**Product brief: palm-size camera quadcopter**

**Who and why**
- A cheap first drone for children and beginners: four rotors, flown by hand remote, with live picture on a phone.
- Buyers want it to fly from the box and survive clumsy landings.

**Ratings**
- One-cell lithium battery, 3.7 V; average draw in flight 12 W.
- Rotors reach 12,000 rpm at full throttle.
- At least 6 minutes' flight per charge.

**Limits**
- Within 210 x 210 mm in plan with rotors turning, and 50 mm high.
- At most 85 g ready to fly.

**Use**
- 720p picture over Wi-Fi, looking slightly downward; recording on a microSD card (11 x 15 x 0.8 mm) that the user can remove.
- Control range 30 m.
- Battery changed by hand without tools; charged outside the craft from USB.
- Owner can replace a broken propeller with a small screwdriver.
- Must accept clip-on propeller guards, a later accessory.

**Environment and safety**
- Indoors and calm gardens: dust and grass, no rain.
- Survives falls from 1 m onto a hard floor.
- A blocked rotor must not overheat anything.
- Toy safety and radio rules of Europe and North America.

**Business**
- 100,000 a year. Low cost matters more than finish or long life.
- We are a toy-electronics firm with moulding, circuit assembly, printing and packing lines. Local suppliers offer toolmaking, machining, casting, stamping, springs, wire goods, rubber, foam, motors, cells and radio modules.

## Design

**What the craft has to lift**

1. At the 85 g limit each rotor carries 0.085 x 9.81 / 4 = 0.21 N in hover. I budget 67 g and want 1.6 times the weight at full throttle: 0.067 x 9.81 x 1.6 / 4 = 0.26 N per rotor.

2. The electronics take 0.35 A, or 1.3 W. Of the 12 W, 10.7 W is left for the motors.

**Large slow propellers, so gears**

3. I choose 87.4 mm propellers on a 95 mm square. They sweep 182 mm, and neighbouring discs pass 7.6 mm apart. Ideal hover power is T^1.5 / √(2ρA). At 85 g and 0.024 m² of disc it is 3.2 W, 30% of the motor power. Directly driven 55 mm propellers would need 5.0 W, or 47%, which I don't expect from small brushed motors and moulded blades.

4. The motor is a bought 7 x 20 mm coreless type giving 0.74 mN m per ampere. The propeller needs an estimated 2.1 mN m at 12,000 rpm. Driven directly, that takes 2.8 A and burns 2.8² x 0.66 Ω = 5.2 W in each winding. One spur stage of 11 to 34 teeth (3.09:1) brings it to 1.05 A and 0.7 W.

5. Speed: 1.05 A x 0.66 Ω drops 0.7 V, leaving 3.0 V. The motor then turns at 48,000 x 3.0 / 3.7 = 39,000 rpm and the rotor at 12,600.

**The motor becomes the leg**

6. The motor stands 6.75 mm inboard of the rotor axis, shaft up, inside the landing leg. Standing above the arm, its 20 mm can would rise into the blades. Ribs in the foot grip its lower end, and a stop 0.3 mm below it keeps a hard landing from pushing the pinion out of mesh.

7. One acetal carrier holds motor and rotor bearings, so a single moulding sets the gear centres. Separate seats in the shell would add the shell's errors to a mesh that tolerates only about 0.1 mm of short centres.

8. The 2 mm steel rotor shaft runs in two oil-filled bronze bushes, 6 mm apart between centres. Lift pulls it up against an E-clip and washer under the lower bush. Lift is only 0.26 N, so ball bearings would add cost for little gain.

9. The propeller stands on the gear's hub. Two dogs carry the torque, and one M1.2 screw holds it down. The owner removes that screw and nothing else.

**Two shells, closed from below**

10. The body is two ABS shells that meet at 25 mm above the floor, arms included. Four separate arms would need four more joints and leads threaded through them. Here the leads are laid in from above.

11. Eighteen thread-forming screws close it: four per arm and two in the nose. The two at each pod also clamp the carrier's ears.

12. The lower shell has 68 vents of 1.5 mm under and beside the video board, slots round each motor, and windows in the legs for the guards.

**A battery that a child can change**

13. The 500 mAh pouch cell sits in its own hard case and slides in from the tail. A door in the belly would compete with the video board and its vents, and would be a loose part. The case spans 24 mm ahead of the craft's centre to 26 mm behind, so its weight stays near the middle.

14. The catch is a tongue moulded in the case floor. About 4 N of thumb force frees it. The electrical plug is keyed, so a reversed battery makes no contact.

**Electronics and a blocked rotor**

15. The flight board lies on the bay's roof, near the centre, which suits its inertial sensor. The barometer hangs beneath it against open-cell foam.

16. A blocked motor would draw 3.7 / 0.66 = 5.6 A, a little less with leads and shunt. The controller holds it to 1.8 A and cuts the motor supply after 0.2 s. An 8 A fuse guards against a short; one blocked motor alone wouldn't blow it. Pressing the power button also resets the controller by wire.

17. The camera looks 10° down from a black bezel. The video board lies in the belly, and a 14 x 2.7 mm slot gives a fingernail access to the card.

**Making**

- Shells, bezel, bay partition and battery case: injection-moulded ABS. At 100,000 a year the moulds pay. Side slides are needed only for the outer leg openings and the button slot.
- Carrier and pinion: moulded acetal. Gear: moulded PA6. Propellers: moulded PP, which bends before it breaks.
- Rotor shaft: headed from stainless wire, then knurled, grooved, tapped and ground.
- Flight board: four-layer FR4. Foot pads, cell tape and foam: die-cut.
- Bought: motors, bushes, washers, clips, screws, cell, connectors, lamps, switch, barometer, camera, video board and charging lead.

**Leads**

- Two motor leads and two lamp leads run along each arm, held in slots below the seam so that the closing shell can't trap them.
- Motors, lamps and video board plug into keyed sockets on the flight board. Motor plugs are rated at 2.5 A against the 1.8 A limit, and the battery plug at 8 A against a peak of 4 x 1.5 + 0.35 = 6.4 A in flight. Four motors starting together at the limit take 4 x 1.8 + 0.35 = 7.6 A for a moment. A limit of 2 A would make that 8.4 A, over the battery plug's rating.

**Assembly and service**

1. Press bushes into the carriers and pinions onto the motors. Press each gear on its shaft, drop the shaft through the bushes, and fit washer and clip. Push the motor in from below.
2. Slide the video board under its lugs. Fit camera, bezel and lamps.
3. Screw down the partition and stick the barometer foam on it. Set down the flight board, glue its battery plug into the partition's pocket, and screw the board fast. Plug in the lamps and video lead.
4. Lower in the four drives and plug in the motors.
5. Close the upper shell and drive the eighteen screws.
6. Fit pads, propellers, guards and battery. Test the hover. Pack the hand remote and charging lead with the craft.

A worn motor means taking off the propellers and opening the shell, but its drive then lifts out whole.

**Check against the brief**

- Plan 210 x 210 mm: met, 182 x 182 mm, or at most 182 + 2 x 13 = 208 mm each way with guards. Height 50 mm: met, 43.8 mm.
- Mass 85 g: to be weighed, guards included. The budget is 67 g, but a piece-by-piece estimate gives 76 g, or 82 g with 6 g of guards.
- 12 W at 3.7 V: missed on paper, to be tested. The 67 g estimate is 3 A x 3.7 V = 11 W. At the likelier 76 g it is about 13 W, and 14.6 W with guards. As 12 W allows only 71 g, I ask the buyer whether 14.6 W may stand.
- Six minutes: to be tested. Using 80% of 1.85 Wh gives 7.4 minutes at 12 W, 6.8 at 13 W and 6.1 at 14.6 W.
- 12,000 rpm: to be tested. The motor needs 37,100 / 48,000 x 3.7 + 0.7 = 3.6 V, which a full cell should give and a drained one won't.
- Thrust, my own target: 1.6 at 67 g drops to 1.4 at 76 g and 1.3 at 82 g. That falls short; how it flies at 1.3 is to be tested. To reach 1.6 with guards, the craft must shed 15 g or each rotor must give 0.082 x 9.81 x 1.6 / 4 = 0.32 N.
- 720p picture, downward view and card: provided by the bought module and the 10° tilt. Card removal to be tried by hand.
- 30 m range: to be tested; both antennas lie under plastic. The hand remote, which has to come in the box, is still to be designed.
- Battery without tools: met in layout; the plug's pull-out force is to be tested.
- Charging from USB: planned with a charging lead in the box, not modelled so far. It is to have a USB plug, a one-cell charger set to 4.2 V and 0.25 A, and the keyed plug that mates with the battery. At half the cell's capacity an hour, a charge takes two to three hours. The rate has to be checked against the cell maker's limits, and the charge is to be tested.
- Propeller change: met, one screw. Both hands of propeller fit every shaft, so an owner can fit the wrong one. Raised letters 3.6 mm high, A or B, are therefore moulded on top of each arm. Propeller A has an A on both blades, which keeps it in balance. Propeller B is plain and goes on the arms marked B.
- Guards: openings provided; fit to be tested with the guard.
- Dust and grass: to be tested. Legs and belly are open to air, so fine dirt can enter.
- Falls from 1 m: to be tested.
- Blocked rotor: current limit and cut-off provided; temperatures to be tested. One case stays open: at low throttle a blocked motor can draw just under 1.8 A, which never trips the cut-off and puts up to 1.8² x 0.66 = 2.1 W into the winding. The controller needs a second cut-off for this, at a lower current that depends on the throttle.
- Toy and radio rules: missed so far, as the propellers are bare until guards are fitted. Every craft must therefore be sold with guards on, at most 6 g in all and 13 mm beyond the blades. Still to be worked out are a clip that holds in the leg's windows through a fall, and a rim stiff enough to stay out of the blades. The brief leaves guards for later, so the buyer must be told. All else in these rules is to be tested.
- Volume: the processes suit 100,000 a year, but that output isn't shown; mould cavities, cycle times and assembly hours have to be worked out. Cost: not costed; eighteen small screws are the assembly time I would attack first.

The model that follows has no guards, hand remote or charging lead yet. Its release waits for them, for the second cut-off and the tests, and for the buyer's answer.

design.py (build123d, millimetres) builds the pieces and their assembly, and ends with product, the parts list, where each made piece names the folder of its shop programs. Its other words: bodies: what moves as one, the first standing still; joins: how the copies of a body hold; joints: a tree, each at 0 in the pose drawn; after: joints that move first; holds_by: the pair that keeps a setting, or hand, or load; couples: gears, screws, belts and cables; followers: pushed along until they touch; cables: drawn only; order: each copy with the way it comes from, and how far; show: about six seconds of the product at work; comes_out: pulls right out; limbs: a latch, tab or flap that bends as part of its piece; yearly: how many are made in a year; spec: the ratings, loads, sizes and flows of such a product; drives: what moves each axis; balances: it walks, flies, swims or balances; tolerances: datums, sizes and fits that matter, by piece. Part 1 of 2:

FILE: design.py
"""Palm-size camera quadcopter: two moulded shells, four geared coreless drives and a slide-in battery."""
import functools
import math
from bisect import bisect
from itertools import accumulate

from build123d import *

# ---- Layout. The nose points to -y. An arm's own frame has the rotor axis as z, and x points outward.
SPACING = 95
REACH = SPACING / math.sqrt(2)
# corner: direction of the arm, sense of the propeller from above (1 is anticlockwise), angle of its blades
CORNERS = {"front left": (-45, -1, -19), "rear left": (45, 1, -21), "rear right": (135, -1, -12), "front right": (-135, 1, -3)}
ARMS = [Rot(0, 0, way) * Pos(REACH, 0, 0) for way, _, _ in CORNERS.values()]
LEFT_ARMS = ARMS[:2]  # the shells are drawn on the left side, x > 0, and mirrored
SIDES = (1, -1)
DRAFT, SHUT_OFF = 1, 3  # degrees, on walls and where steel shuts on steel
CRUSH = 0.04  # by which a rib or boss is squeezed on what it holds

# ---- Gearing
MODULE, PINION_TEETH, GEAR_TEETH = 0.3, 11, 34
PRESSURE_ANGLE, SHIFT, TOOTH_DEPTH = 20, 0.3, 2.4 * MODULE
PINION_THINNING, GEAR_THINNING = 0.03, 0.06  # the backlash; with the deep roots it bears centres 0.1 short
RATIO = GEAR_TEETH / PINION_TEETH
CENTRES = MODULE * (PINION_TEETH + GEAR_TEETH) / 2

# ---- Skin
SEAM = 25
WALL, BELLY_WALL = 1.1, 1.3  # the melt has to pass the vents' pins in the belly
NOSE, TAIL, END_DRAFT = -43, 33, 3
NOSE_TILT = 10  # chin, bezel and camera look down by so many degrees
NOSE_WALL = 1.6
STEP = (16.2, 19.4)  # the belly pan ends between these
# y, half width, shoulder top, spine above that, hull bottom, pan below that, fullness below the seam
HULL = [(-43.5, 12, 28.4, 0, 13.5, 0, 3.8), (-40.5, 13.3, 30, 0, 11.8, 0, 3.6), (-37, 14.7, 31.5, 0.3, 10.9, 0, 3.5),
        (-28, 16.6, 34, 0.9, 10.2, 0.3, 3.3), (-15, 18.3, 36.1, 1.3, 10.8, 1.5, 3.2), (-2, 19, 37, 1.4, 12.3, 3, 3.3),
        (10, 18.6, 36.9, 1.4, 12.9, 3.3, 3.7), (STEP[0], 18.1, 36.5, 1.4, 13, 3.1, 4.1), (STEP[1], 17.7, 36.1, 1.4, 13, 0, 4.4),
        (26, 16.8, 35.1, 1.3, 13, 0, 5.1), (33.5, 15.5, 33.4, 1, 13.1, 0, 6.2)]
SHOULDER = 3.1  # fullness above the seam
SPINE, PAN = (0.46, 0.64), (0.64, 0.86)  # their flanks, as shares of the half width
# distance from the centre, half width, top, bottom
ARM = [(13, 10.4, 32.4, 17.2), (20, 7.9, 31.3, 17.9), (28, 6.3, 30.2, 18.8), (38, 5.3, 29.3, 19.8), (48, 4.8, 28.9, 20.4),
       (55, 5.3, 29, 20.8), (60, 6.1, 29.3, 21.2), (64, 6.6, 29.5, 21.6)]
ARM_FULL = (2.3, 2.7)  # above and below the seam
ROOT_BLEND, POD_BLEND, SMALL_BLEND = 6, 3, 0.8
POD = [(2, 20.8), (6.4, 21.1), (8.5, 22.2), (9.4, SEAM), (8.6, 28.9), (6.5, 32), (3.6, 33.8)]  # radius, z
COLLAR_D, COLLAR_BORE, COLLAR_TOP, COLLAR_EDGE = 8.2, 6.3, 34.5, 0.4
BUMP_AT, BUMP_R, BUMP_TOP, BUMP_EDGE = -6.3, 4.1, 32, 1.5  # the cover over the pinion
# The leg at its foot and at its top: radius round the motor, then the outline of the lobe under the rotor shaft.
LEG_FOOT = (5.6, [(-2.5, 4.1), (-0.8, 3.4), (0.7, 2.8), (2.1, 2), (3, 0)])
LEG_TOP = (5.8, [(-2, 4.6), (0, 4.3), (2.2, 3.7), (3.9, 2.2), (4.6, 0)])
LEG_SOLE, LEG_HIGH, FOOT_EDGE = 1.9, 22, 0.8
HEEL_D, HEEL_DRAFT = 8.8, 12  # the round step under the motor that carries the pad
PAD_D, PAD_T = 7.5, 1

# ---- Openings
VENT_D, VENT_PITCH, VENT_FRONT = 1.5, 3.6, -22.8
VENT_Z = [(9.6, 12.4), (9.7, 12.4), (10, 12.4), (11.2, 15.2)]  # for each column: its mouth and the tip of its pin
VENT_ROWS = [8, 8, 8, 8, 8, 4, 4, 4, 8, 8]
WINDOW_AT, WINDOW = (9.7, -1), (1.5, 5.2)  # the steel that forms the video board's lugs comes up through them
CARD_Y, CARD_SLOT, CARD_TOP = 17.6, (14, 2.7), 12.7
LATCH_Y, LATCH_WINDOW, LATCH_TOP = 21.1, (9, 3), 14.6
THUMB_NOTCH, FINGER_NOTCH = (25, 8.4), (26.6, 10.4)  # deepest y and radius, below and above
SLOT_W, SLOT_Z, SLOT_ANGLE, SLOT_R = 2.3, (3.3, 16.5), 135, 0.5
SLOT_INNER = (3.85, 4.55)  # no slide reaches the inboard slots: they are shut off on the core, and nick the heel
GUARD_WINDOW = (0.9, 2.2, 3.3, 6.2)  # offset from the rotor axis, width, from z, to z
GUARD_CATCH = (1.5, 1.6, 11.6, 14)
BUTTON_Y, BUTTON_W, BUTTON_Z, BUTTON_GAP = 0.4, 5.6, (28.2, 34.8), 0.7
BUTTON_HINGE, BUTTON_HINGE_X = 0.7, (13, 17.3)  # the tongue is thinned from inside, so that it bends

# ---- Screws and bosses
SCREW_D, SCREW_L, SHORT_L, SCREW_PILOT, SCREW_CLEAR = 1.4, 5, 4, 1.1, 1.6
HEAD_D, HEAD_H, HEAD_BORE = 2.7, 1.16, 2.9
BOSS_D, WELL_D, WELL_FLOOR, PILOT_TOP, PILOT_POINT = 3, 4.7, 1.3, 28, 0.8
CUP_D, CUP_DEEP, CUP_PLAY = 5.3, 0.6, 0.2  # cups on the lower posts take the upper bosses and locate the shells
ARM_SCREWS, ARM_SEAT = (31.7, 52.2), 22.5  # from the centre
POD_SCREW_R, POD_SCREW_ANGLE, POD_SEAT = 7.4, 62, 23.9
NOSE_SCREW, NOSE_SEAT = (11.5, -37), 19.4
LAMP_AT, LAMP_D, LAMP_TIP, LAMP_SEAT = 43.7, 3, 19.9, 24.1
LAMP_FLANGE, LAMP_LEGS, LAMP_PITCH = (3.8, 1), 1.2, 2.54
RIB, ARM_RIBS, RIB_Z = 1.1, (37.6, 48.2), (24.8, 27.2)
LEAD_GRIP, LEAD_SLOT, LEAD_Z = 0.75, 22.7, 23.7  # width and floor of the slots that pinch the leads, and their height in the arm
LEAD_LANE = (CUP_D + LEAD_GRIP) / 2 + 0.03

# ---- Nose. The bezel's own frame has its origin in its face, on the axis of the lens.
BEZEL = Pos(0, -44.9, 19.8) * Rot(NOSE_TILT, 0, 0)
BEZEL_HALF, BEZEL_Z, BEZEL_R = (8.4, 11), (-5.8, 6.7), (3.4, 2.1)  # at the chin and at the brow
BEZEL_DEEP, BEZEL_WALL, BEZEL_PLAY = 6.2, 1.2, 0.15
BEZEL_TAB_W, BEZEL_TABS = 9, (1.2, 0.6)  # they stand behind the nose wall, at the chin and at the brow
BEZEL_SEAT = 0.02  # the cement between the chin's tab, the nose wall and the rib behind
BEZEL_RIB_X, BEZEL_RIB_W, BEZEL_RIB_Y = 7, 1, 3.3  # crush ribs round the rim, inside the nose wall
LENS_D, LENS_DISH = 6, (9, 7.6, 0.6)
CAMERA, CAMERA_DEEP, CAMERA_POCKET, CAMERA_Y = 8, 4.4, 8.2, 1.6

# ---- Drive
MOTOR_D, MOTOR_L, MOTOR_SHAFT, MOTOR_E, MOTOR_NOSE, MOTOR_WIRE = 7, 20, 1, 5, 2.5, 0.8
MOTOR_STOP = SEAM - MOTOR_L - 0.3  # a rib in the foot, so that no landing knocks the pinion out of mesh
CRADLE_TOP, CRADLE_LEAD = 8.5, 0.4  # four ribs in the foot grip the motor's end, so that the drive cannot rock on its ears
DECK_T, DECK_R, CAGE_D, CAGE_L, CAGE_SLOT, CAGE_SLOT_ANGLE = 1, 4.6, 8.8, 10, 2.4, 127
CAGE_BORE, CAGE_SEAT = (6.98, 6.9), 2.9  # two straight seats, at the mouth and under the deck, with draft between them
DECK_TOP, DECK_HOLE, EAR_W, EAR_END = SEAM + DECK_T, 4.5, 4, 8
TOWER_D, TOWER_Z, TOWER_BORE, TOWER_WEB = 5.4, (18.3, 26.3), 2.6, 3.6
PILOT_RIBS, PILOT_PLAY, PILOT_LEAD = (0, 112, -112), 0.04, 0.4  # three ribs in the pod centre the tower and carry the deck
BUSH_BORE, BUSH_D, BUSH_L, BUSH_SEAT = 2, 3.5, 2, 3.47  # each bush is caught between its shoulder and the shaft's collar or clip
WASHER, CLIP, GROOVE_W = (2.1, 3.3, 0.2), (1.5, 4, 0.4), 0.45  # bore, outside, thickness; the clip and its groove are DIN 6799 1.5
WASHER_Z = TOWER_Z[0] - WASHER[2]
CLIP_Z = WASHER_Z - CLIP[2]
END_PLAY = 0.2  # between collar and upper bush; the shaft's groove sets it
SHAFT_D, SHAFT_COLLAR, SHAFT_Z = 1.97, (3.4, 0.6), (CLIP_Z - 0.8, 41.6)
KNURL_D, KNURL_L = 2.08, 4.2  # over the crests, which alone bite into the gear; it passes through no bush
SHAFT_THREAD, SHAFT_DRILL = 3.6, (0.95, 4.4)
GEAR_Z, GEAR_W, GEAR_RIM = TOWER_Z[1] + END_PLAY + SHAFT_COLLAR[1], 2, 7.2  # the gear is pressed home on the collar
GEAR_HUB, GEAR_BORE, GEAR_TOP, SPOKE = 4.4, 2, 32.5, 1.2
DOG_W, DOG_H, DOG_PLAY = 1.8, 1.6, 0.2
PINION_W, PINION_BORE, PINION_LEAD = 3.6, 0.95, 0.25  # the motor's shaft is smooth, so this fit alone carries the torque
PINION_BAND = 0.03  # each way on the bore, which is gauged, so that every pinion grips
PINION_Z = SEAM + MOTOR_E - PINION_W  # a flat ram presses it on until it meets the end of the shaft

# ---- Propeller. Its hub is a push fit on the ground shaft and stands on the gear; the screw's head seats on the end of the shaft.
HUB_D, HUB_Z, HUB_EDGE, HUB_WELL = 5.5, (GEAR_TOP, 43.8), 0.9, 3
HUB_BORE, HUB_FIT, HUB_LEDGE, HUB_SLOT = SHAFT_D - 0.01, 5, SHAFT_Z[1] + CRUSH, DOG_H + 0.3
PROP_SCREW, PROP_SCREW_PITCH, PROP_SCREW_L, PROP_SCREW_HEAD = 1.2, 0.25, 3, (2.8, 0.9)  # thread and length
BLADE_Z, BLADE_LAND, CAMBER = 38.3, 0.6, 0.05
# radius, leading edge, trailing edge, rise, blade angle, thickness, slant of the section
BLADE = [(1.7, 1.7, -1.5, 0, 35, 1.6, 0), (5, 3, -1.5, 0, 34, 1.5, 0), (9, 4.6, -2, 0, 31, 1.3, 0), (15, 5.9, -3.6, 0.4, 26, 1.1, 0),
         (22, 6.4, -4.9, 1.1, 21, 1, 0), (29, 6.2, -5.3, 2, 17, 1, 0), (36, 5.3, -5.1, 3, 14, 0.9, 0.06),
         (41.5, 4.2, -4.4, 3.8, 12, 0.9, 0.12), (43.1, 3.3, -3.6, 4, 12, 0.8, 0.13)]
# Either propeller fits every shaft, so the arms and propeller A carry a letter, by the propeller's sense: A is -1, B is 1. Outline first, then the holes in it.
LETTERS = {-1: [[(-1.5, -1.8), (-0.85, -1.8), (-0.56, -0.9), (0.56, -0.9), (0.85, -1.8), (1.5, -1.8), (0.35, 1.8), (-0.35, 1.8)],
                [(-0.37, -0.3), (0.37, -0.3), (0, 0.86)]],
           1: [[(-1.2, -1.8), (0.7, -1.8), (1.2, -1.4), (1.2, -0.4), (0.9, 0), (1.2, 0.4), (1.2, 1.4), (0.7, 1.8), (-1.2, 1.8)],
               [(-0.55, -1.2), (0.55, -1.2), (0.55, -0.3), (-0.55, -0.3)], [(-0.55, 0.3), (0.55, 0.3), (0.55, 1.2), (-0.55, 1.2)]]}
BLADE_MARK, BLADE_MARK_RISE = (18, 1), 0.3  # radius and place along the chord; height over the blade
ARM_MARK_AT, ARM_MARK_Z = 43, (28.5, 29.4)  # from the centre; it starts within the wall

# ---- Bay and battery
BAY_HALF, BAY_FLOOR, BAY_FRONT = 14, 14.8, -24.2
RAIL_X, RAIL_W, RAIL_RAMP = 11.2, 1.2, (5, 0.8)  # the rails rise out of the tail's floor: length and height of the ramp
THIN, PARTITION_T = 0.9, 1
CASE_HALF, CASE_Y, CASE_Z, CASE_EDGE, CASE_LEAD = BAY_HALF - 0.2, (BAY_FRONT + 0.2, 26), (BAY_FLOOR + 0.05, 25.4), 2.4, 0.6
CAP_TOP, CAP_R, CAP_T = 32, 6, 1.2
GRIP_W, GRIP_END, GRIP_LIP, GRIP_WEBS = 10, TAIL + 2, 1.2, 2.6  # the webs under the grip stop the catch, so that a pinch bends neither
CATCH_ROOT, CATCH_END, CATCH_W, CATCH_T, CATCH_GAP = 8, 30.5, 14, 1.4, 1
CATCH_BASE, BARB_W, CATCH_BARB, CATCH_PLAY = 8, 8, 13.2, 0.35  # the floor is as thick as the tongue for CATCH_BASE ahead of its root
CATCH_ROOM = (2.2, 2.8)  # its lift at the end of the case, and at its own end
LID_Z, CASE_FLOOR = CASE_Z[1] - THIN, CASE_Z[0] + THIN
PLUG, PLUG_Z, PLUG_NECK = (9, 3.4, 5), 20.6, 7.4
PLUG_LOW, PLUG_HIGH, PLUG_Y = PLUG_Z - PLUG[2] / 2, PLUG_Z + PLUG[2] / 2, BAY_FRONT - PARTITION_T - 0.1 - PLUG[1] / 2
PLUG_KEY, KEY_Z = (1.2, 4.4, 1.2), 1.4  # off the middle and longer than the blades: a plug that is turned over makes no contact
SOCKET_DEEP, SOCKET_FLANGE, SOCKET_TAIL, CONTACT, CONTACT_PITCH = 5, 2, (0.8, 1.5), (0.4, 3.8, 2), 3.4
CELL, CELL_BOARD, CELL_Y = (25, 37, 7), 4, CASE_Y[0] + SOCKET_DEEP  # lithium polymer pouch 702535; it can swell by a tenth under the lid
CELL_RIBS, CELL_PLAY = 10, 0.3
TAPE, TAPE_Y, PAD_CORNER = (18, 16, 1), -4, 1
CELL_Z = CASE_FLOOR + TAPE[2]
ROOF_Z, PARTITION_REAR, PARTITION_LOW = CASE_Z[1] + 0.15, 19, 17.6
ROOF_TOP, ROOF_FLARE = ROOF_Z + PARTITION_T, (4, 1.5)  # the roof rises behind the walls and leads the battery in: length and height
ROOF_WINDOWS = ((20, 10, 0, -17), (12, 9, -4, -0.7), (20, 6, 0, 13.5))  # width, length, x, y
PARTITION_SCREWS = [(s * 16.7, t * 14) for s in SIDES for t in SIDES]  # their posts centre the partition's walls

# ---- Boards
BOARD, BOARD_T, BOARD_R, BOARD_Z, BOARD_HOLE = (28, 34), 0.8, 1.2, 29.2, 1.6
BOARD_TAB = (16.3, 7)  # reach and width of the tab that carries the power switch on its underside
BOARD_NOTCH = (10.6, 11.4)  # inner corner of the notches in front of the motor sockets
BOARD_SCREWS = [(s * 6.1, y) for y in (-8.4, 7) for s in SIDES]  # unequal, so that the board fits one way only
BOARD_TOP = BOARD_Z + BOARD_T
BATTERY_PADS = [(s * CONTACT_PITCH / 2, -15.2) for s in SIDES]
ANTENNA_PAD = (-1.9, 15.4)
# Sockets: the origin is the middle of the mouth, on the board, and the leads leave along +x.
MOTOR_SOCKET, MOTOR_PITCH, MOTOR_SOCKET_AT = (4, 4.25, 3.5), 1.25, (10.2, 14.2)  # Molex PicoBlade, side entry: depth, width, height
MOTOR_PINS, MOTOR_PLUG, MOTOR_PLUG_OUT = 4.45, (3, 3.15, 2.1), 1.2  # its solder pins behind the mouth; the plug inside it and before it
FLAT_SOCKET, FLAT_PITCH, FLAT_SOCKET_AT = (4.3, 1.4), 1.2, (13.3, 8.2)  # JST ACH, plugged from above: depth, height
FLAT_WALL, FLAT_FLOOR = 0.65, 0.25
QUADRANTS = [tuple(math.copysign(1, v) for v in (arm.position.X, arm.position.Y)) for arm in ARMS]
MOTOR_SOCKETS, LAMP_SOCKETS = ([Pos(sx * x, sy * y, BOARD_TOP) * Rot(0, 0, 90 - 90 * sx) for sx, sy in QUADRANTS] for x, y in (MOTOR_SOCKET_AT, FLAT_SOCKET_AT))
LINK_SOCKET = Pos(-FLAT_SOCKET_AT[0], 0, BOARD_TOP) * Rot(0, 0, 180)
SWITCH_X, SWITCH, PLUNGER, SWITCH_TRAVEL = 14.6, (2.9, 3.5, 1.35), (0.65, 1.7, 0.9), 0.2
SWITCH_Z, PIP_GAP = BOARD_Z - SWITCH[2] / 2, 0.3
PIP_X, PIP_W = SWITCH_X + SWITCH[0] / 2 + PLUNGER[0] + PIP_GAP, 2.4
# The barometer hangs under the board. Its foam is stuck to the partition, so only the dry, open cells lie on the sensor's port.
BAROMETER, BAROMETER_BODY, FOAM = (6.6, -0.6), (2, 2.5, 0.95), (5, 2)
VIDEO_HALF, VIDEO_Y, VIDEO_Z, VIDEO_T, VIDEO_CORNER = 10.3, (-29, 15.4), 12.8, 0.8, 2
VIDEO_TOP = VIDEO_Z + VIDEO_T
# The video board slides back under a lug on each rail; two feet of the partition then pin it and press it on its front posts.
VIDEO_POST, VIDEO_FOOT, FOOT_D, VIDEO_HOLE = (9, 13), (7.6, -25.6), 2.6, 1.5
LUG_X, LUG_L, LUG_Z, VIDEO_SLIDE = 9.6, 3.6, VIDEO_TOP + 0.05, 4.2

UP = (Align.CENTER, Align.CENTER, Align.MIN)
DOWN = (Align.CENTER, Align.CENTER, Align.MAX)
FAR, UNDER, OVER = 160, 7, 42  # cutters reach past the craft, under its belly and over its back


def lean(length, degrees=DRAFT):
    return abs(length) * math.tan(math.radians(degrees))


def polar(r, degrees):
    return r * math.cos(math.radians(degrees)), r * math.sin(math.radians(degrees))


def peg(d, tip, root, at=(0, 0), draft=0.7 * DRAFT):
    """A round post or core pin along z, d across at its tip and growing toward its root."""
    return Solid.make_cone(d / 2, d / 2 + lean(root - tip, draft), abs(root - tip), Plane((*at, tip), (1, 0, 0), (0, 0, root - tip)))


def bar(size, tip, root, at=(0, 0), draft=DRAFT / 2, r=0):
    """A rib, pad or core blade along z, of that size at its tip and growing toward its root."""
    ends = []
    for z, more in ((tip, 0), (root, lean(root - tip, draft))):
        rim = Wire.make_rect(size[0] + 2 * more, size[1] + 2 * more, Plane((*at, z)))
        ends.append(rim.fillet_2d(r + more, rim.vertices()) if r else rim)
    return Solid.make_loft(ends, ruled=True)


def block(x, y, z):
    return Solid.make_box(x[1] - x[0], y[1] - y[0], z[1] - z[0], Plane((x[0], y[0], z[0])))


def prism(outline, x):
    """A solid along x, between x[0] and x[1], of an outline (y, z)."""
    return Solid.extrude(Face(Wire.make_polygon([(x[0], *p) for p in outline])), (x[1] - x[0], 0, 0))


def spot(place, x, y, z=0):
    return tuple((place * Pos(x, y, z)).position)


def letter(hand, low, top):
    """The letter of a propeller's sense, as a solid along z that is read from above."""
    outline, *holes = LETTERS[hand]
    with BuildPart() as mark:
        with BuildSketch(Plane.XY.offset(low)):
            Polygon(*outline, align=None)
            for hole in holes:
                Polygon(*hole, align=None, mode=Mode.SUBTRACT)
        extrude(amount=top - low)
    return mark.part.solid()


POD_SCREWS = [polar(POD_SCREW_R, s * POD_SCREW_ANGLE) for s in SIDES]
# x, y, z of the seat, z where the upper boss begins
SHELL_SCREWS = [(*spot(arm, d - REACH, 0)[:2], ARM_SEAT, ARM_SEAT + WELL_FLOOR) for arm in ARMS for d in ARM_SCREWS]
SHELL_SCREWS += [(s * NOSE_SCREW[0], NOSE_SCREW[1], NOSE_SEAT, NOSE_SEAT + WELL_FLOOR) for s in SIDES]
SHELL_SCREWS += [(*spot(arm, *at)[:2], POD_SEAT, DECK_TOP - CRUSH) for arm in ARMS for at in POD_SCREWS]
LEFT_SCREWS = [screw for screw in SHELL_SCREWS if screw[0] > 0]
INBOARD_SLOTS = [arm * Pos(-CENTRES, 0, 0) * Rot(0, 0, s * SLOT_ANGLE) for arm in LEFT_ARMS for s in SIDES]
LEFT_LAMPS = [spot(arm, LAMP_AT - REACH, 0)[:2] for arm in LEFT_ARMS]


# ---------------------------------------------------------------- the skin
def ease(t):
    t = min(max(t, 0), 1)
    return t * t * (3 - 2 * t)


def even(rows, count):
    """Rows at even steps, on curves that pass through the given ones and never overshoot them."""
    steps = [math.hypot(b[0] - a[0], max(abs(v - u) for u, v in zip(a[1:3] + a[4:6], b[1:3] + b[4:6]))) for a, b in zip(rows, rows[1:])]
    rates = [[(v - u) / h for u, v in zip(a, b)] for a, b, h in zip(rows, rows[1:], steps)]
    slopes = [rates[0], *([2 * p * q / (p + q) if p * q > 0 else 0 for p, q in zip(a, b)] for a, b in zip(rates, rates[1:])), rates[-1]]
    out = []
    for i in range(count):
        s, k = i * sum(steps) / (count - 1), 0
        while k < len(steps) - 1 and s > steps[k]:
            s, k = s - steps[k], k + 1
        t, h = s / steps[k], steps[k]
        out.append([(1 + 2 * t) * (1 - t) ** 2 * a + t * (1 - t) ** 2 * h * p + t * t * (3 - 2 * t) * b + t * t * (t - 1) * h * q
                    for a, b, p, q in zip(rows[k], rows[k + 1], slopes[k], slopes[k + 1])])
    return out


def quarter(half, rise, full, count, inset, swell=0, band=(0, 1)):
    """A quarter of a section from its crown to the seam: a full ellipse with a raised middle band, taken inset inside."""
    turns = [k * math.pi / 400 for k in range(201)]
    shares = [(math.sin(t) ** (2 / full), abs(math.cos(t)) ** (2 / full)) for t in turns]
    fine = [Vector(half * f, rise * g + swell * ease((band[1] - f) / (band[1] - band[0]))) for f, g in shares]
    run = [0, *accumulate((b - a).length for a, b in zip(fine, fine[1:]))]
    points = [(0, rise + swell - inset)]
    for k in range(1, count):
        i = bisect(run, s := run[-1] * k / count) - 1
        way = (fine[i + 1] - fine[i]).normalized()
        p = fine[i] + way * (s - run[i])
        points.append((p.X + inset * way.Y, p.Y - inset * way.X))
    return points + [(half - inset, 0)]


def loop(side, place, start=0):
    """A closed curve through one side's points (across, along) and their mirror image."""
    points = side + [(-a, b) for a, b in side[-2:0:-1]]
    return Wire([Edge.make_spline([place(a, b) for a, b in points[start:] + points[:start]], periodic=True, parameters=list(range(len(points) + 1)))])


def flank(above, below):
    """One side of a section, from its keel over the seam to its crown."""
    return [(a, SEAM - b) for a, b in below] + [(a, SEAM + b) for a, b in above[-2::-1]]


def hull_body(inset):
    rows = [(y - 0.55 * inset * (y in STEP) + 0.3 * inset * (y == HULL[-1][0]), *rest) for y, *rest in HULL]
    sections = []
    for y, half, top, spine, low, pan, full in even(rows, 52):
        deep = inset * (1 + 0.1 * ease((-28 - y) / 10))  # the nose tapers, so its wall is deeper in the section
        low += (BELLY_WALL / WALL - 1) * inset * ease((STEP[0] - 1 - y) / 5)
        side = [Vector(x, y, z) for x, z in flank(quarter(half, top - SEAM, SHOULDER, 14, deep, spine, SPINE), quarter(half, SEAM - low, full, 12, deep, pan, PAN))]
        side = [Vector(-p.X, y, p.Z) for p in side[2:0:-1]] + side + [Vector(-p.X, y, p.Z) for p in side[-2:-4:-1]]  # it runs on past the middle
        sections.append(Wire([Edge.make_spline(side, parameters=list(range(len(side)))), Edge.make_line(side[-1], side[0])]))
    return Solid.make_loft(sections).split(Plane.YZ.offset(-inset))


def arm_body(inset):
    return Solid.make_loft([loop(flank(quarter(half, top - SEAM, ARM_FULL[0], 4, inset), quarter(half, SEAM - low, ARM_FULL[1], 4, inset)), lambda y, z: (d - REACH, y, z))
                            for d, half, top, low in even(ARM, 12)])


def pod_body(inset):
    rim = Edge.make_spline(POD, [(1, 0.03), (-1, 0.45)])
    points = [rim @ (k / 11) + (rim % (k / 11)).rotate(Axis.Z, 90) * inset for k in range(12)]
    with BuildPart() as pod:
        with BuildSketch(Plane.YZ):
            with BuildLine():
                Spline(points)
                Polyline(points[-1], (0, points[-1].Y), (0, points[0].Y), points[0])
            make_face()
        revolve(axis=Axis.Z)
    return pod.part.solid()


def bump_body(inset):
    with BuildPart() as bump:
        add(peg(2 * (BUMP_R - inset), BUMP_TOP - inset, SEAM + 1, (BUMP_AT, 0), 6))
        fillet(bump.edges().sort_by(Axis.Z)[-1], BUMP_EDGE - inset)
    return bump.part.solid()


def leg_section(z, inset):
    f = (z - LEG_SOLE) / (LEG_HIGH - LEG_SOLE)
    r = LEG_FOOT[0] + (LEG_TOP[0] - LEG_FOOT[0]) * f
    side = [Vector(polar(r, a)) - Vector(CENTRES, 0) for a in (180, 150, 120, 90, 62)]
    side += [Vector(a) + (Vector(b) - Vector(a)) * f for a, b in zip(LEG_FOOT[1], LEG_TOP[1])]
    ways = [Vector(0, 1), *((b - a).normalized() for a, b in zip(side, side[2:])), Vector(0, -1)]
    return loop([(p.Y - inset * way.X, p.X + inset * way.Y) for p, way in zip(side, ways)], lambda y, x: (x, y, z), 3)


def leg_body(inset):
    with BuildPart() as leg:
        add(Solid.make_loft([leg_section(LEG_SOLE + inset, inset), leg_section(SEAM - 0.5, inset)], ruled=True))
        if not inset:
            fillet(leg.edges().sort_by(Axis.Z)[0], FOOT_EDGE)
        add(peg(HEEL_D - 2 * inset, PAD_T + inset, LEG_SOLE + inset + 0.5, (-CENTRES, 0), HEEL_DRAFT))
    return leg.part.solid()


def collar_body():
    with BuildPart() as collar:
        add(peg(COLLAR_D, COLLAR_TOP, POD[-2][1], draft=8))
        fillet(collar.edges().sort_by(Axis.Z)[-1], COLLAR_EDGE)
    return collar.part.solid()


def blend(body, others, r):
    both = body.fuse(*others)
    return both.fillet(r, new_edges(body, *others, combined=both))


@functools.cache
def skin(inset=0):
    """The left half of the craft's body as one solid; with inset, the room inside it."""
    limb = blend(arm_body(inset), [pod_body(inset)], POD_BLEND + inset)
    if inset:
        limb = limb.fuse(bump_body(inset), leg_body(inset))
    else:
        limb = blend(limb, [bump_body(0)], SMALL_BLEND)
        limb = blend(limb, [leg_body(0)], SMALL_BLEND)
        limb = limb.fuse(collar_body())
    return blend(hull_body(inset), [arm * limb for arm in LEFT_ARMS], ROOT_BLEND + inset)


def end_cut(y, way):
    """What lies beyond the nose (way -1) or the tail; the end leans in above and below the seam."""
    low, top = (y - way * lean(18, degrees) for degrees in (NOSE_TILT if way < 0 else END_DRAFT, END_DRAFT))
    outline = [(low, SEAM - 18), (y, SEAM), (top, SEAM + 18), (y + way * 5, SEAM + 18), (y + way * 5, SEAM - 18)]
    return prism(outline, (-17, 17))


def bezel_outline(y, more=0):
    """The bezel's rim, widest at the seam."""
    chin, brow = BEZEL_HALF[0] + more, BEZEL_HALF[1] + more
    with BuildSketch(Plane.XZ.offset(-y)) as rim:
        Polygon((-chin, BEZEL_Z[0] - more), (chin, BEZEL_Z[0] - more), (brow, BEZEL_Z[1] + more), (-brow, BEZEL_Z[1] + more), align=None)
        fillet(rim.vertices().group_by(Axis.Y)[0], BEZEL_R[0] + more)
        fillet(rim.vertices().group_by(Axis.Y)[-1], BEZEL_R[1] + more)
    return rim.sketch.face()


@functools.cache
def room():
    with BuildPart() as inside:
        add(skin(WALL))
        add(end_cut(NOSE + NOSE_WALL, -1), mode=Mode.SUBTRACT)
        add(BEZEL * Solid.extrude(bezel_outline(CAMERA_Y, BEZEL_PLAY).split(Plane.YZ.offset(-WALL)), (0, BEZEL_DEEP - CAMERA_Y, 0)))
    return inside.part


def tab_y(z):
    """The inside of the nose wall, in the bezel's frame, at height z of that frame."""
    seam = (BEZEL.inverse() * Pos(0, NOSE + NOSE_WALL, SEAM)).position
    return seam.Y + lean(max(z - seam.Z, 0), NOSE_TILT + END_DRAFT)


def bezel_stop(touch, tip, root, play):
    """A rib behind the bezel; touch and tip are heights in the bezel's frame."""
    return bar((BEZEL_TAB_W - 2, RIB), spot(BEZEL, 0, BEZEL_DEEP, tip)[2], root, (0, spot(BEZEL, 0, BEZEL_DEEP, touch)[1] + play + RIB / 2))


# ---------------------------------------------------------------- shells
def drive_seat():
    """The ribs in pod and foot that hold one drive, in the arm's frame"""
    motor, grip, pilot_r = (-CENTRES, 0), (MOTOR_D - CRUSH) / 2, (TOWER_D + PILOT_PLAY) / 2
    with BuildPart() as pod:
        add([Rot(0, 0, way) * bar((7, RIB), SEAM, 7, (5.5, 0)) for way in PILOT_RIBS])
        add(turned([(pilot_r - lean(TOWER_Z[0] - 6, 0.7), 6), (pilot_r + lean(SEAM - PILOT_LEAD - TOWER_Z[0], 0.7), SEAM - PILOT_LEAD), (pilot_r + PILOT_LEAD, SEAM)]), mode=Mode.SUBTRACT)
    with BuildPart() as foot:
        add(bar((MOTOR_D + 4, RIB), CRADLE_TOP, PAD_T, (motor[0] - 0.8, 0)))
        add([bar((RIB, 2.4), CRADLE_TOP, PAD_T, (motor[0], s * (MOTOR_D / 2 + 0.9))) for s in SIDES])
        add(Pos(*motor) * turned([(grip - 0.01, MOTOR_STOP), (grip + 0.02, CRADLE_TOP - 2 * CRADLE_LEAD), (grip + CRADLE_LEAD, CRADLE_TOP)]), mode=Mode.SUBTRACT)
    return [*pod.part.solids(), *foot.part.solids()]


def lead_grips():
    """A slotted rib across the arm, and a nib on each wall beside the outer screw's cup: they pinch the leads below the seam"""
    comb, cup = ARM_RIBS[0] - REACH, ARM_SCREWS[1] - REACH
    with BuildPart() as grips:
        add(bar((RIB, 11), RIB_Z[0], 19, (comb, 0)))
        add([bar((RIB, 2), RIB_Z[0], 21, (cup, s * (LEAD_LANE + LEAD_GRIP / 2 + 1))) for s in SIDES])
        flank = [(LEAD_GRIP / 2 - 0.03, LEAD_SLOT), (LEAD_GRIP / 2, RIB_Z[0] - 0.5), (LEAD_GRIP / 2 + 0.25, RIB_Z[0])]
        add([Pos(0, s * LEAD_LANE) * prism(flank + [(-y, z) for y, z in flank[::-1]], (comb - RIB, comb + RIB)) for s in SIDES], mode=Mode.SUBTRACT)
    return grips.part.solids()


def rail():
    """One of the battery's rails, with its ramp, and the video board's lug and end stop"""
    top, end = CASE_Y[1], CASE_Y[1] + RAIL_RAMP[0]
    with BuildPart() as rib:
        add(bar((RAIL_W, end - CASE_Y[0]), BAY_FLOOR, 10, (RAIL_X, (CASE_Y[0] + end) / 2)))
        add(prism([(top, BAY_FLOOR), (end + 1, BAY_FLOOR), (end + 1, BAY_FLOOR - RAIL_RAMP[1] * (1 + 1 / RAIL_RAMP[0]))], (RAIL_X - RAIL_W, RAIL_X + RAIL_W)), mode=Mode.SUBTRACT)
        add(bar((RAIL_X - LUG_X, LUG_L), BAY_FLOOR, 10, ((RAIL_X + LUG_X) / 2, WINDOW_AT[1])))
        add(bar((2.4, RIB), VIDEO_TOP, 10, (RAIL_X - 1.2, VIDEO_Y[1] + 0.1 + RIB / 2)))
    return rib.part


@functools.cache
def lower_hollow():
    """What the lower shell's left half leaves free from above: its room, less bosses, rails and ribs."""
    partition = [at for at in PARTITION_SCREWS if at[0] > 0]
    with BuildPart() as hollow:
        add(block((-WALL, FAR / 2), (-FAR / 2, FAR / 2), (SEAM, 50)))
        add(room())
        posts = [peg(CUP_D, top + CUP_DEEP, top - 10, (x, y)) if top < SEAM else peg(WELL_D, SEAM, 17, (x, y)) for x, y, _, top in LEFT_SCREWS]
        posts += [peg(CUP_D, LAMP_SEAT, 19, at) for at in LEFT_LAMPS]
        posts += [peg(BOSS_D, ROOF_Z, 15, at) for at in partition]
        posts += [arm * rib for rib in (*drive_seat(), *lead_grips()) for arm in LEFT_ARMS]
        posts += [rail(), peg(2.2, VIDEO_Z, 9, VIDEO_POST), peg(FOOT_D, VIDEO_Z, 9, VIDEO_FOOT)]
        posts += [bezel_stop(BEZEL_Z[0] - BEZEL_TABS[0], BEZEL_Z[0] + 0.3, 11, BEZEL_SEAT)]
        add(posts, mode=Mode.SUBTRACT)
        add([peg(SCREW_PILOT, ROOF_TOP - SCREW_L - 0.6, ROOF_Z + 0.5, at) for at in partition])
        add([peg(BOSS_D + CUP_PLAY, top, top + 1, (x, y), 10) for x, y, _, top in LEFT_SCREWS if top < SEAM])
    return hollow.part


def inboard_slot():
    outline = [(SLOT_INNER[0], 0), (8, 0), (8, SLOT_Z[1]), (SLOT_INNER[1], SLOT_Z[1])]
    with BuildPart() as slot:
        add(Solid.make_loft([Wire.make_polygon([(r, s * (SLOT_W / 2 + lean(SLOT_Z[1] - z, 0.6)), z) for r, z in outline]) for s in SIDES], ruled=True))
        fillet(slot.edges().group_by(Axis.Z)[-1].group_by(SortBy.LENGTH)[-1], SLOT_R)
    return slot.part


def lower_openings():
    """What is formed from below in the left half: vents, windows, screw wells, the inboard leg slots and both ends."""
    pins = [peg(VENT_D - 2 * lean(tip - mouth, SHUT_OFF), tip, UNDER, draft=SHUT_OFF).transform_geometry(Matrix()) for mouth, tip in VENT_Z]  # spline faces, like the belly's
    cuts = [Pos((k + 0.5) * VENT_PITCH, VENT_FRONT + row * VENT_PITCH) * pin for row, n in enumerate(VENT_ROWS) for k, pin in enumerate(pins[:n // 2])]
    cuts += [bar(size, tip, UNDER, at, SHUT_OFF) for size, tip, at in ((WINDOW, LUG_Z, WINDOW_AT), (CARD_SLOT, CARD_TOP, (0, CARD_Y)), (LATCH_WINDOW, LATCH_TOP, (0, LATCH_Y)))]
    cuts += [peg(2 * THUMB_NOTCH[1], 16, UNDER, (0, sum(THUMB_NOTCH)), END_DRAFT)]
    for x, y, seat, top in LEFT_SCREWS:
        cuts += [peg(HEAD_BORE, seat, 9, (x, y)), peg(SCREW_CLEAR, min(top, SEAM), seat - 0.5, (x, y))]
    cuts += [peg(LAMP_D + 0.1, LAMP_SEAT, LAMP_SEAT - 7, at) for at in LEFT_LAMPS]
    return cuts + [place * inboard_slot() for place in INBOARD_SLOTS] + [end_cut(NOSE, -1), end_cut(TAIL, 1)]


def leg_windows(way):
    """The slots and guard windows that face outward along +x in two legs, turned by way degrees."""
    motor, rotor = SPACING / 2 - CENTRES / math.sqrt(2), SPACING / 2
    cuts = []
    for s in SIDES:
        span = lambda middle, wide: (s * middle - wide / 2, s * middle + wide / 2)
        slot = block((motor + 3, rotor + 14), span(motor - 0.3, SLOT_W), SLOT_Z)
        cuts.append(slot.fillet(SLOT_R, slot.edges().filter_by(Axis.X)))
        cuts.append(block((rotor + 0.2, rotor + 14), span(rotor - GUARD_WINDOW[0], GUARD_WINDOW[1]), GUARD_WINDOW[2:]))
        if way % 180 == 0:
            cuts.append(block((rotor + 1, rotor + 14), span(rotor + GUARD_CATCH[0], GUARD_CATCH[1]), GUARD_CATCH[2:]))
    return [Rot(0, 0, way) * cut for cut in cuts]


def make_lower_shell():
    with BuildPart() as shell:
        add(skin())
        add(lower_hollow(), mode=Mode.SUBTRACT)
        add(lower_openings() + [cut for way in (-90, 0, 90) for cut in leg_windows(way)], mode=Mode.SUBTRACT)
        mirror(about=Plane.YZ)
    return shell.part


def pilot(x, y, seat, mouth):
    """The hole for a shell screw; under a dome it is pointed like the screw, which spares the wall"""
    d, end = SCREW_PILOT - 0.1, seat + SCREW_L + 0.5
    if end < PILOT_TOP + 0.5:
        return peg(d, PILOT_TOP, mouth - 0.5, (x, y), DRAFT)
    return Pos(x, y) * turned([(d / 2 + lean(end - mouth), mouth - 0.5), (d / 2, end - PILOT_POINT), (d / 4, end)])


@functools.cache
def upper_hollow():
    """What the upper shell's left half leaves free from below: its room, less bosses and ribs."""
    with BuildPart() as hollow:
        add(block((-WALL, FAR / 2), (-FAR / 2, FAR / 2), (0, SEAM)))
        add(room())
        posts = [peg(BOSS_D, top, 33, (x, y), 1.5 * DRAFT) for x, y, _, top in LEFT_SCREWS]
        posts += [arm * bar((RIB, 10), RIB_Z[1], 30, (d - REACH, 0)) for arm in LEFT_ARMS for d in ARM_RIBS]
        posts += [bezel_stop(BEZEL_Z[1] - 0.6, BEZEL_Z[1] - 0.6, 31, BEZEL_PLAY)]
        add(posts, mode=Mode.SUBTRACT)
        add([pilot(*screw) for screw in LEFT_SCREWS])
    return hollow.part


def upper_openings():
    """What is formed from above in the left half: the collars' bores, the finger notch and both ends."""
    cuts = [arm * peg(COLLAR_BORE, 31.5, OVER, draft=DRAFT) for arm in LEFT_ARMS]
    return cuts + [peg(2 * FINGER_NOTCH[1], 31.5, OVER, (0, sum(FINGER_NOTCH)), END_DRAFT), end_cut(NOSE, -1), end_cut(TAIL, 1)]


def button_slot():
    """The U-shaped cut that frees the power button's tongue in the left shoulder."""
    high = BUTTON_Z[1] - BUTTON_Z[0]
    with BuildPart() as slot:
        with BuildSketch(Plane.YZ.offset(12)):
            for more, mode in ((BUTTON_GAP, Mode.ADD), (0, Mode.SUBTRACT)):
                with Locations((BUTTON_Y, BUTTON_Z[1])):
                    RectangleRounded(BUTTON_W + 2 * more, 2 * (high + more), 0.6 + more, mode=mode)
            with Locations((BUTTON_Y, BUTTON_Z[1] + high)):
                Rectangle(2 * BUTTON_W, 2 * high, mode=Mode.SUBTRACT)
        extrude(amount=10)
    return slot.part


def button_relief():
    """What the hinge of the tongue loses from inside"""
    half = (BUTTON_W + BUTTON_GAP) / 2
    return hull_body(BUTTON_HINGE) & block(BUTTON_HINGE_X, (BUTTON_Y - half, BUTTON_Y + half), (SEAM + 1, OVER))


def button_pip():
    """The pip behind the tongue that presses the switch"""
    low, top = BUTTON_Z[0] + 0.1, BUTTON_Z[0] + 3.9
    outline = [(PIP_X, low), (PIP_X + 1.15, low), (PIP_X + 0.35, top), (PIP_X - lean(top - low, 0.5), top)]
    return Solid.extrude(Face(Wire.make_polygon([(x, BUTTON_Y - PIP_W / 2, z) for x, z in outline])), (0, PIP_W, 0))


def make_upper_shell():
    with BuildPart() as shell:
        add(skin())
        add(upper_hollow(), mode=Mode.SUBTRACT)
        add(upper_openings(), mode=Mode.SUBTRACT)
        mirror(about=Plane.YZ)
        add(button_relief(), mode=Mode.SUBTRACT)
        add(button_slot(), mode=Mode.SUBTRACT)
        add(button_pip())
        add([arm * Pos(ARM_MARK_AT - REACH, 0, 0) * Rot(0, 0, 90) * letter(hand, *ARM_MARK_Z) for arm, (_, hand, _) in zip(ARMS, CORNERS.values())])
    return shell.part


# ---------------------------------------------------------------- nose
def make_bezel():
    lens, deep = Plane((0, 0, 0), (1, 0, 0), (0, 1, 0)), BEZEL_DEEP
    with BuildPart() as bezel:
        loft([bezel_outline(deep), bezel_outline(0, -lean(deep))], ruled=True)
        fillet(bezel.edges().group_by(Axis.Y)[0], 0.6)
        loft([bezel_outline(deep, -BEZEL_WALL), bezel_outline(WALL, -BEZEL_WALL - lean(deep))], ruled=True, mode=Mode.SUBTRACT)
        add(lens * bar((CAMERA_POCKET + 2 * WALL, CAMERA_POCKET + 2 * WALL), deep - 1, 0.5))  # the camera's pocket
        add(lens * bar((CAMERA_POCKET + 2 * WALL, 2 * WALL), deep - 1, 0.5, (0, BEZEL_WALL - BEZEL_Z[1] + 0.3)))  # ties it to the brow
        add(lens * bar((CAMERA_POCKET, CAMERA_POCKET), CAMERA_Y, deep), mode=Mode.SUBTRACT)
        for z, high, way, play in zip(BEZEL_Z, BEZEL_TABS, (-1, 1), (BEZEL_SEAT, BEZEL_PLAY / 2)):
            edge = z + way * high
            add(block((-BEZEL_TAB_W / 2, BEZEL_TAB_W / 2), (tab_y(edge) + play, deep), sorted((z - way * 0.5, edge))))
        band = Solid.extrude(bezel_outline(BEZEL_RIB_Y, BEZEL_PLAY + CRUSH / 2) - bezel_outline(BEZEL_RIB_Y, -BEZEL_WALL / 2), (0, deep - BEZEL_RIB_Y, 0))
        for s in SIDES:
            add(band & lens * bar((BEZEL_RIB_W, 20), BEZEL_RIB_Y, deep, (s * BEZEL_RIB_X, 0)))
        with Locations(lens):
            Cone(LENS_DISH[0] / 2, LENS_DISH[1] / 2, LENS_DISH[2], align=UP, mode=Mode.SUBTRACT)
            Cylinder(LENS_D / 2, CAMERA_Y, align=UP, mode=Mode.SUBTRACT)
    return bezel.part


def make_camera():
    """It looks along +z; z = 0 is the face that sits in the pocket."""
    with BuildPart() as camera:
        Box(CAMERA, CAMERA, CAMERA_DEEP, align=DOWN)
        chamfer(camera.edges().filter_by(Axis.Z), 0.4)
        Cylinder(LENS_D / 2 - 0.15, 0.7, align=UP)
        with Locations((0, 0, 0.7)):
            Cone(1.5, 2.3, 0.6, align=DOWN, mode=Mode.SUBTRACT)
    return camera.part


def make_lens():
    with BuildPart() as lens:
        with BuildSketch(Plane.XZ):
            with BuildLine():
                Polyline((0, 0.6), (0, 0.1), (1.45, 0.1), (1.45, 0.25))
                TangentArc((0, 0.6), (1.45, 0.25), tangent=(1, 0))
            make_face()
        revolve(axis=Axis.Z)
    return lens.part


# ---------------------------------------------------------------- drive
def make_carrier():
    """Motor cage and bearing tower on one deck. The pod's ribs centre the tower, and its two screws clamp the forked ears."""
    motor = (-CENTRES, 0)
    with BuildPart() as carrier:
        with BuildSketch(Plane.XY.offset(SEAM)):
            Circle(DECK_R)
            for s in SIDES:
                with Locations(Rot(0, 0, s * POD_SCREW_ANGLE)):
                    Rectangle(EAR_END + 1, EAR_W, align=(Align.MIN, Align.CENTER))
                    with Locations((POD_SCREW_R + 1, 0)):
                        SlotCenterToCenter(2, SCREW_CLEAR - 0.1, mode=Mode.SUBTRACT)
            Circle(EAR_END, mode=Mode.INTERSECT)
            with Locations(motor):
                Circle(CAGE_D / 2 + 0.15)
            with Locations((-CENTRES / 2, 0)):
                Rectangle(CENTRES, CAGE_D - 0.8)
        extrude(amount=DECK_T)
        add([peg(CAGE_D, SEAM - CAGE_L, SEAM, motor), peg(TOWER_D, TOWER_Z[0], SEAM), peg(TOWER_D, TOWER_Z[1], DECK_TOP)])
        add(bar((2.4, TOWER_WEB), TOWER_Z[0], SEAM, (-2.4, 0)))
        add(carrier_bores(), mode=Mode.SUBTRACT)
        for s in SIDES:  # the slots let the cage spring, and the leads climb in them
            add(Pos(*motor) * Rot(0, 0, s * CAGE_SLOT_ANGLE) * bar((2.4, CAGE_SLOT), SEAM, SEAM - CAGE_L - 1, (3.8, 0)), mode=Mode.SUBTRACT)
        add(bar((3, CAGE_SLOT), TOWER_Z[0], SEAM - CAGE_L - 1, (3.8 - CENTRES, 0)), mode=Mode.SUBTRACT)  # room for the shaft's clip
    return carrier.part


def carrier_bores():
    low, top, mouth = *TOWER_Z, SEAM - CAGE_L
    tower = [(BUSH_SEAT / 2 + 0.2, low), (BUSH_SEAT / 2, low + 0.3), (BUSH_SEAT / 2, low + BUSH_L), (TOWER_BORE / 2 + 0.04, low + BUSH_L),
             (TOWER_BORE / 2, top - BUSH_L), (BUSH_SEAT / 2, top - BUSH_L), (BUSH_SEAT / 2, top - 0.3), (BUSH_SEAT / 2 + 0.2, top)]
    wide, tight = (d / 2 for d in CAGE_BORE)
    cage = [(wide + 0.25, mouth), (wide, mouth + 0.6), (wide, mouth + 0.6 + CAGE_SEAT), (tight, SEAM - CAGE_SEAT), (tight, SEAM), (DECK_HOLE / 2, SEAM), (DECK_HOLE / 2, DECK_TOP)]
    return [turned(tower), Pos(-CENTRES, 0, 0) * turned(cage)]


def turned(profile):
    """A solid of revolution about z from its outer profile (radius, z)."""
    with BuildPart() as body:
        with BuildSketch(Plane.XZ):
            with BuildLine():
                Polyline((0, profile[0][1]), *profile, (0, profile[-1][1]), close=True)
            make_face()
        revolve(axis=Axis.Z)
    return body.part


def tip_diameter(teeth, shift):
    return MODULE * (teeth + 2 + 2 * shift)


def toothed(teeth, shift, thinning):
    """The face of an involute spur wheel with a tooth on +x."""
    angle = math.radians(PRESSURE_ANGLE)
    pitch, tip = MODULE * teeth / 2, tip_diameter(teeth, shift) / 2
    base, root = pitch * math.cos(angle), tip - TOOTH_DEPTH
    involute = lambda a: math.tan(a) - a
    thick = MODULE * (math.pi / 2 + 2 * shift * math.tan(angle)) - thinning
    half = lambda r: math.degrees(thick / (2 * pitch) + involute(angle) - involute(math.acos(min(base / r, 1))))
    radii = [max(base, root) + (tip - max(base, root)) * f for f in (0, 0.15, 0.4, 0.7, 1)]
    edges = []
    for k in range(teeth):
        at = 360 * k / teeth
        for s in SIDES:
            edges.append(Edge.make_spline([polar(r, at + s * half(r)) for r in radii]))
            if root < base:
                edges.append(Edge.make_line(polar(root, at + s * half(base)), polar(base, at + s * half(base))))
        edges.append(Edge.make_three_point_arc(polar(tip, at - half(tip)), polar(tip, at), polar(tip, at + half(tip))))
        edges.append(Edge.make_three_point_arc(polar(root, at + half(root)), polar(root, at + 180 / teeth), polar(root, at + 360 / teeth - half(root))))
    return Face(Wire(edges))

def make_gear():
    """Spoked wheel; the propeller stands on its hub, whose two dogs drive it."""
    with BuildPart() as gear:
        with BuildSketch():
            add(toothed(GEAR_TEETH, -SHIFT, GEAR_THINNING))
            Circle(GEAR_RIM / 2, mode=Mode.SUBTRACT)
            with PolarLocations(0, 2, 45, 180):
                Rectangle(GEAR_RIM + 0.4, SPOKE)
        extrude(amount=GEAR_W)
        high = GEAR_TOP - GEAR_Z
        add(peg(GEAR_HUB, high + DOG_H, 0))
        with Locations(*[(0, s * (DOG_W + GEAR_HUB) / 2, high) for s in SIDES]):
            Box(2 * GEAR_HUB, GEAR_HUB, DOG_H, align=UP, mode=Mode.SUBTRACT)
        add(turned([(GEAR_BORE / 2 + 0.25, 0), (GEAR_BORE / 2, 0.4), (GEAR_BORE / 2, high - 0.4), (GEAR_BORE / 2 + 0.1, high - 0.2), (GEAR_BORE / 2 + 0.1, high + DOG_H)]), mode=Mode.SUBTRACT)
    return gear.part


def make_pinion():
    with BuildPart() as pinion:
        with BuildSketch():
            add(toothed(PINION_TEETH, SHIFT, PINION_THINNING))
            Circle(PINION_BORE / 2, mode=Mode.SUBTRACT)
        extrude(amount=PINION_W)
        Cone(PINION_BORE / 2 + PINION_LEAD, PINION_BORE / 2, PINION_LEAD, align=UP, mode=Mode.SUBTRACT)
    return pinion.part


def shaft_profile(more=0):
    """Journal, collar, knurl and the propeller's seat; more is the stock for grinding."""
    (low, top), r, collar, under = SHAFT_Z, SHAFT_D / 2 + more, SHAFT_COLLAR[0] / 2, GEAR_Z - SHAFT_COLLAR[1]
    return [(r - 0.2, low), (r, low + 0.3), (r, under), (collar, under), (collar, GEAR_Z), (KNURL_D / 2, GEAR_Z), (KNURL_D / 2, GEAR_Z + KNURL_L),
            (r, GEAR_Z + KNURL_L + 0.3), (r, top - 0.3), (r - 0.08, top)]


def make_shaft():
    with BuildPart() as shaft:
        add(turned(shaft_profile()))
        with BuildSketch(Plane.XY.offset(CLIP_Z)):
            Circle(SHAFT_D)
            Circle(CLIP[0] / 2, mode=Mode.SUBTRACT)
        extrude(amount=GROOVE_W, mode=Mode.SUBTRACT)
        with Locations((0, 0, SHAFT_Z[1])):
            Cylinder(PROP_SCREW / 2, SHAFT_THREAD, align=DOWN, mode=Mode.SUBTRACT)
            Cylinder(SHAFT_DRILL[0] / 2, SHAFT_DRILL[1], align=DOWN, mode=Mode.SUBTRACT)
    return shaft.part


def make_clip():
    """E-clip; its mouth opens to -x."""
    bore, d, thick = CLIP
    with BuildPart() as clip:
        with BuildSketch():
            Circle(d / 2)
            Circle(bore / 2, mode=Mode.SUBTRACT)
            Polygon((-d / 2, -0.6 * bore), (0, -0.4 * bore), (0, 0.4 * bore), (-d / 2, 0.6 * bore), align=None, mode=Mode.SUBTRACT)
        extrude(amount=thick)
    return clip.part


def make_ring(bore, d, high):
    with BuildPart() as ring:
        Cylinder(d / 2, high, align=UP)
        Hole(bore / 2)
    return ring.part


def make_motor_can():
    """Coreless motor 7 x 20; z = 0 is its front face."""
    with BuildPart() as can:
        Cylinder(MOTOR_D / 2, MOTOR_L, align=DOWN)
        fillet(can.edges().group_by(Axis.Z)[-1], 0.4)
        Cylinder(MOTOR_NOSE / 2, 0.5, align=UP)
        with Locations((0, 0, -MOTOR_L)):
            Cylinder(MOTOR_D / 2 - 0.5, 0.4, align=UP, mode=Mode.SUBTRACT)
        with Locations((0, 0, 0.5)):
            Hole(MOTOR_SHAFT / 2 + 0.03, MOTOR_L - 1.5)
    return can.part


def make_motor_shaft():
    with BuildPart() as shaft:
        with Locations((0, 0, MOTOR_E)):
            Cylinder(MOTOR_SHAFT / 2, MOTOR_E + MOTOR_L - 3, align=DOWN)
        chamfer(shaft.edges().group_by(Axis.Z)[-1], 0.1)
    return shaft.part


# ---------------------------------------------------------------- propellers
def camber_point(row, u, hand):
    """A point of a blade's mean line; u runs from 0 at the trailing edge to 1 at the leading edge."""
    r, lead, trail, rise, angle, _, slant = row
    y = trail + (lead - trail) * u
    return Vector(r - slant * y, hand * y, BLADE_Z + rise + y * math.tan(math.radians(angle)) + 4 * CAMBER * (lead - trail) * u * (1 - u))


def blade_section(row, hand):
    spots = [(0, 0), (0.1, 0.42), (0.3, 0.8), (0.6, 1), (0.8, 0.9), (0.93, 0.55), (1, 0)]  # along the chord, share of the thickness
    deep = row[5] / math.cos(math.radians(row[4]))
    top, under = ([camber_point(row, u, hand) + Vector(0, 0, s * (BLADE_LAND + (deep - BLADE_LAND) * f) / 2) for u, f in spots] for s in SIDES)
    steps = [u for u, _ in spots]
    return Wire([Edge.make_spline(top, parameters=steps), Edge.make_line(top[-1], under[-1]), Edge.make_spline(under, parameters=steps), Edge.make_line(under[0], top[0])])


def blade_rows():
    return even(BLADE, 24)


def make_propeller(hand):
    """hand 1 lifts when it turns anticlockwise from above, -1 when it turns clockwise."""
    low, top = HUB_Z
    blade = Solid.make_loft([blade_section(row, hand) for row in blade_rows()])
    mark = Pos(BLADE_MARK[0], hand * BLADE_MARK[1], 0) * letter(hand, low, top)
    with BuildPart() as propeller:
        add(turned([(HUB_D / 2 - lean(BLADE_Z - low), low), (HUB_D / 2, BLADE_Z), (HUB_D / 2 - lean(top - BLADE_Z), top)]))
        fillet(propeller.edges().sort_by(Axis.Z)[-1], HUB_EDGE)
        with PolarLocations(0, 2):
            add(blade)
            if hand < 0:  # propeller B is left plain
                add(Pos(0, 0, BLADE_MARK_RISE) * blade & mark)  # the letter follows the blade's upper face
        with Locations((0, 0, low)):  # the slot for the gear's dogs
            Box(2 * HUB_D, DOG_W + DOG_PLAY, HUB_SLOT, align=UP, mode=Mode.SUBTRACT)
        add(turned([(HUB_BORE / 2 + 0.25, low), (HUB_BORE / 2 + 0.2, low + HUB_SLOT), (HUB_BORE / 2, HUB_LEDGE - HUB_FIT), (HUB_BORE / 2, HUB_LEDGE),
                    (HUB_WELL / 2, HUB_LEDGE), (HUB_WELL / 2 + 0.04, top)]), mode=Mode.SUBTRACT)
    return propeller.part


def make_propeller_a():
    return make_propeller(-1)


def make_propeller_b():
    return make_propeller(1)


# ---------------------------------------------------------------- bay and battery
def plug_pocket(draft=DRAFT / 2):
    """What the partition leaves free from above for the battery plug: its pocket, and the notch for its neck and blades."""
    return [bar((PLUG[0] + 0.2, PLUG[1] + 0.2), PLUG_LOW, ROOF_TOP + 1, (0, PLUG_Y)), bar((PLUG_NECK + 0.2, 5), PLUG_LOW, ROOF_TOP + 1, (0, BAY_FRONT + 0.5), draft)]


def roof_flare(low, high, half):
    """A slab between two heights over the roof's underside, along its rising end."""
    end, rise = PARTITION_REAR + ROOF_FLARE[0], ROOF_FLARE[1]
    return prism([(PARTITION_REAR, ROOF_Z + low), (end, ROOF_Z + low + rise), (end, ROOF_Z + high + rise), (PARTITION_REAR, ROOF_Z + high)], (-half, half))


def make_partition():
    """Roof, sides and front wall of the battery bay; it carries the battery plug and the flight board, and holds the video board down."""
    front, wide = BAY_FRONT - PARTITION_T, BAY_HALF + PARTITION_T
    pocket_front = PLUG_Y - PLUG[1] / 2 - 0.1 - PARTITION_T
    feet = [(s * VIDEO_FOOT[0], VIDEO_FOOT[1]) for s in SIDES]
    with BuildPart() as partition:
        add(bar((2 * wide, PARTITION_REAR - front), PARTITION_LOW, ROOF_Z, (0, (PARTITION_REAR + front) / 2), r=0.3))
        add(bar((PLUG[0] + 0.2 + 2 * PARTITION_T, BAY_FRONT - pocket_front), PLUG_LOW - PARTITION_T, ROOF_Z, (0, (BAY_FRONT + pocket_front) / 2), r=0.6))
        add([peg(FOOT_D - 0.4, VIDEO_TOP - CRUSH, ROOF_Z, at) for at in feet])
        extrude(partition.faces().sort_by(Axis.Z)[-1], PARTITION_T)
        add([peg(VIDEO_HOLE - 0.4, VIDEO_Z + 0.1, VIDEO_TOP, at, 12) for at in feet])
        with BuildSketch(Plane.XY.offset(ROOF_Z)):
            with Locations(*[(math.copysign(abs(x) - 1.5, x), y) for x, y in PARTITION_SCREWS]):
                SlotCenterToCenter(3, 4)
        extrude(amount=PARTITION_T)
        add(roof_flare(0, PARTITION_T, BAY_HALF - 1))
        add([peg(BOSS_D, BOARD_Z, ROOF_TOP, at) for at in BOARD_SCREWS])
        add(bar((2 * BAY_HALF, 60), ROOF_Z, PLUG_LOW - 2, (0, BAY_FRONT + 30)), mode=Mode.SUBTRACT)
        with BuildSketch(Plane.XY.offset(ROOF_Z)):  # the lead-in at the ends of the side walls
            with Locations((0, PARTITION_REAR)):
                Trapezoid(2 * (BAY_HALF + 0.5), 1, 50, align=(Align.CENTER, Align.MIN), rotation=180)
        extrude(amount=PARTITION_LOW - ROOF_Z, taper=-DRAFT / 2, mode=Mode.SUBTRACT)
        add(plug_pocket(), mode=Mode.SUBTRACT)
        with BuildSketch(Plane.XY.offset(ROOF_Z)):
            for across, along, *at in ROOF_WINDOWS:
                with Locations(tuple(at)):
                    RectangleRounded(across, along, 1.5)
            with Locations(*PARTITION_SCREWS):
                Circle(SCREW_CLEAR / 2 + 0.1)
            with Locations(*BOARD_SCREWS):
                Circle(SCREW_PILOT / 2)
        extrude(amount=BOARD_Z - ROOF_Z, mode=Mode.SUBTRACT)
    return partition.part


def case_body(inset):
    with BuildPart() as body:
        with BuildSketch(Plane.XY.offset(LID_Z)):
            with Locations((0, sum(CASE_Y) / 2)):
                Rectangle(2 * (CASE_HALF - inset), CASE_Y[1] - CASE_Y[0] - 2 * inset)
        extrude(amount=CASE_Z[0] + inset - LID_Z, taper=0.6)
        fillet(body.edges().filter_by(Axis.Y).group_by(Axis.Z)[0], CASE_EDGE - inset)
        if not inset:
            chamfer(body.faces().sort_by(Axis.Y)[0].edges().sort_by(Axis.Z)[:-1], CASE_LEAD)
    return body.part
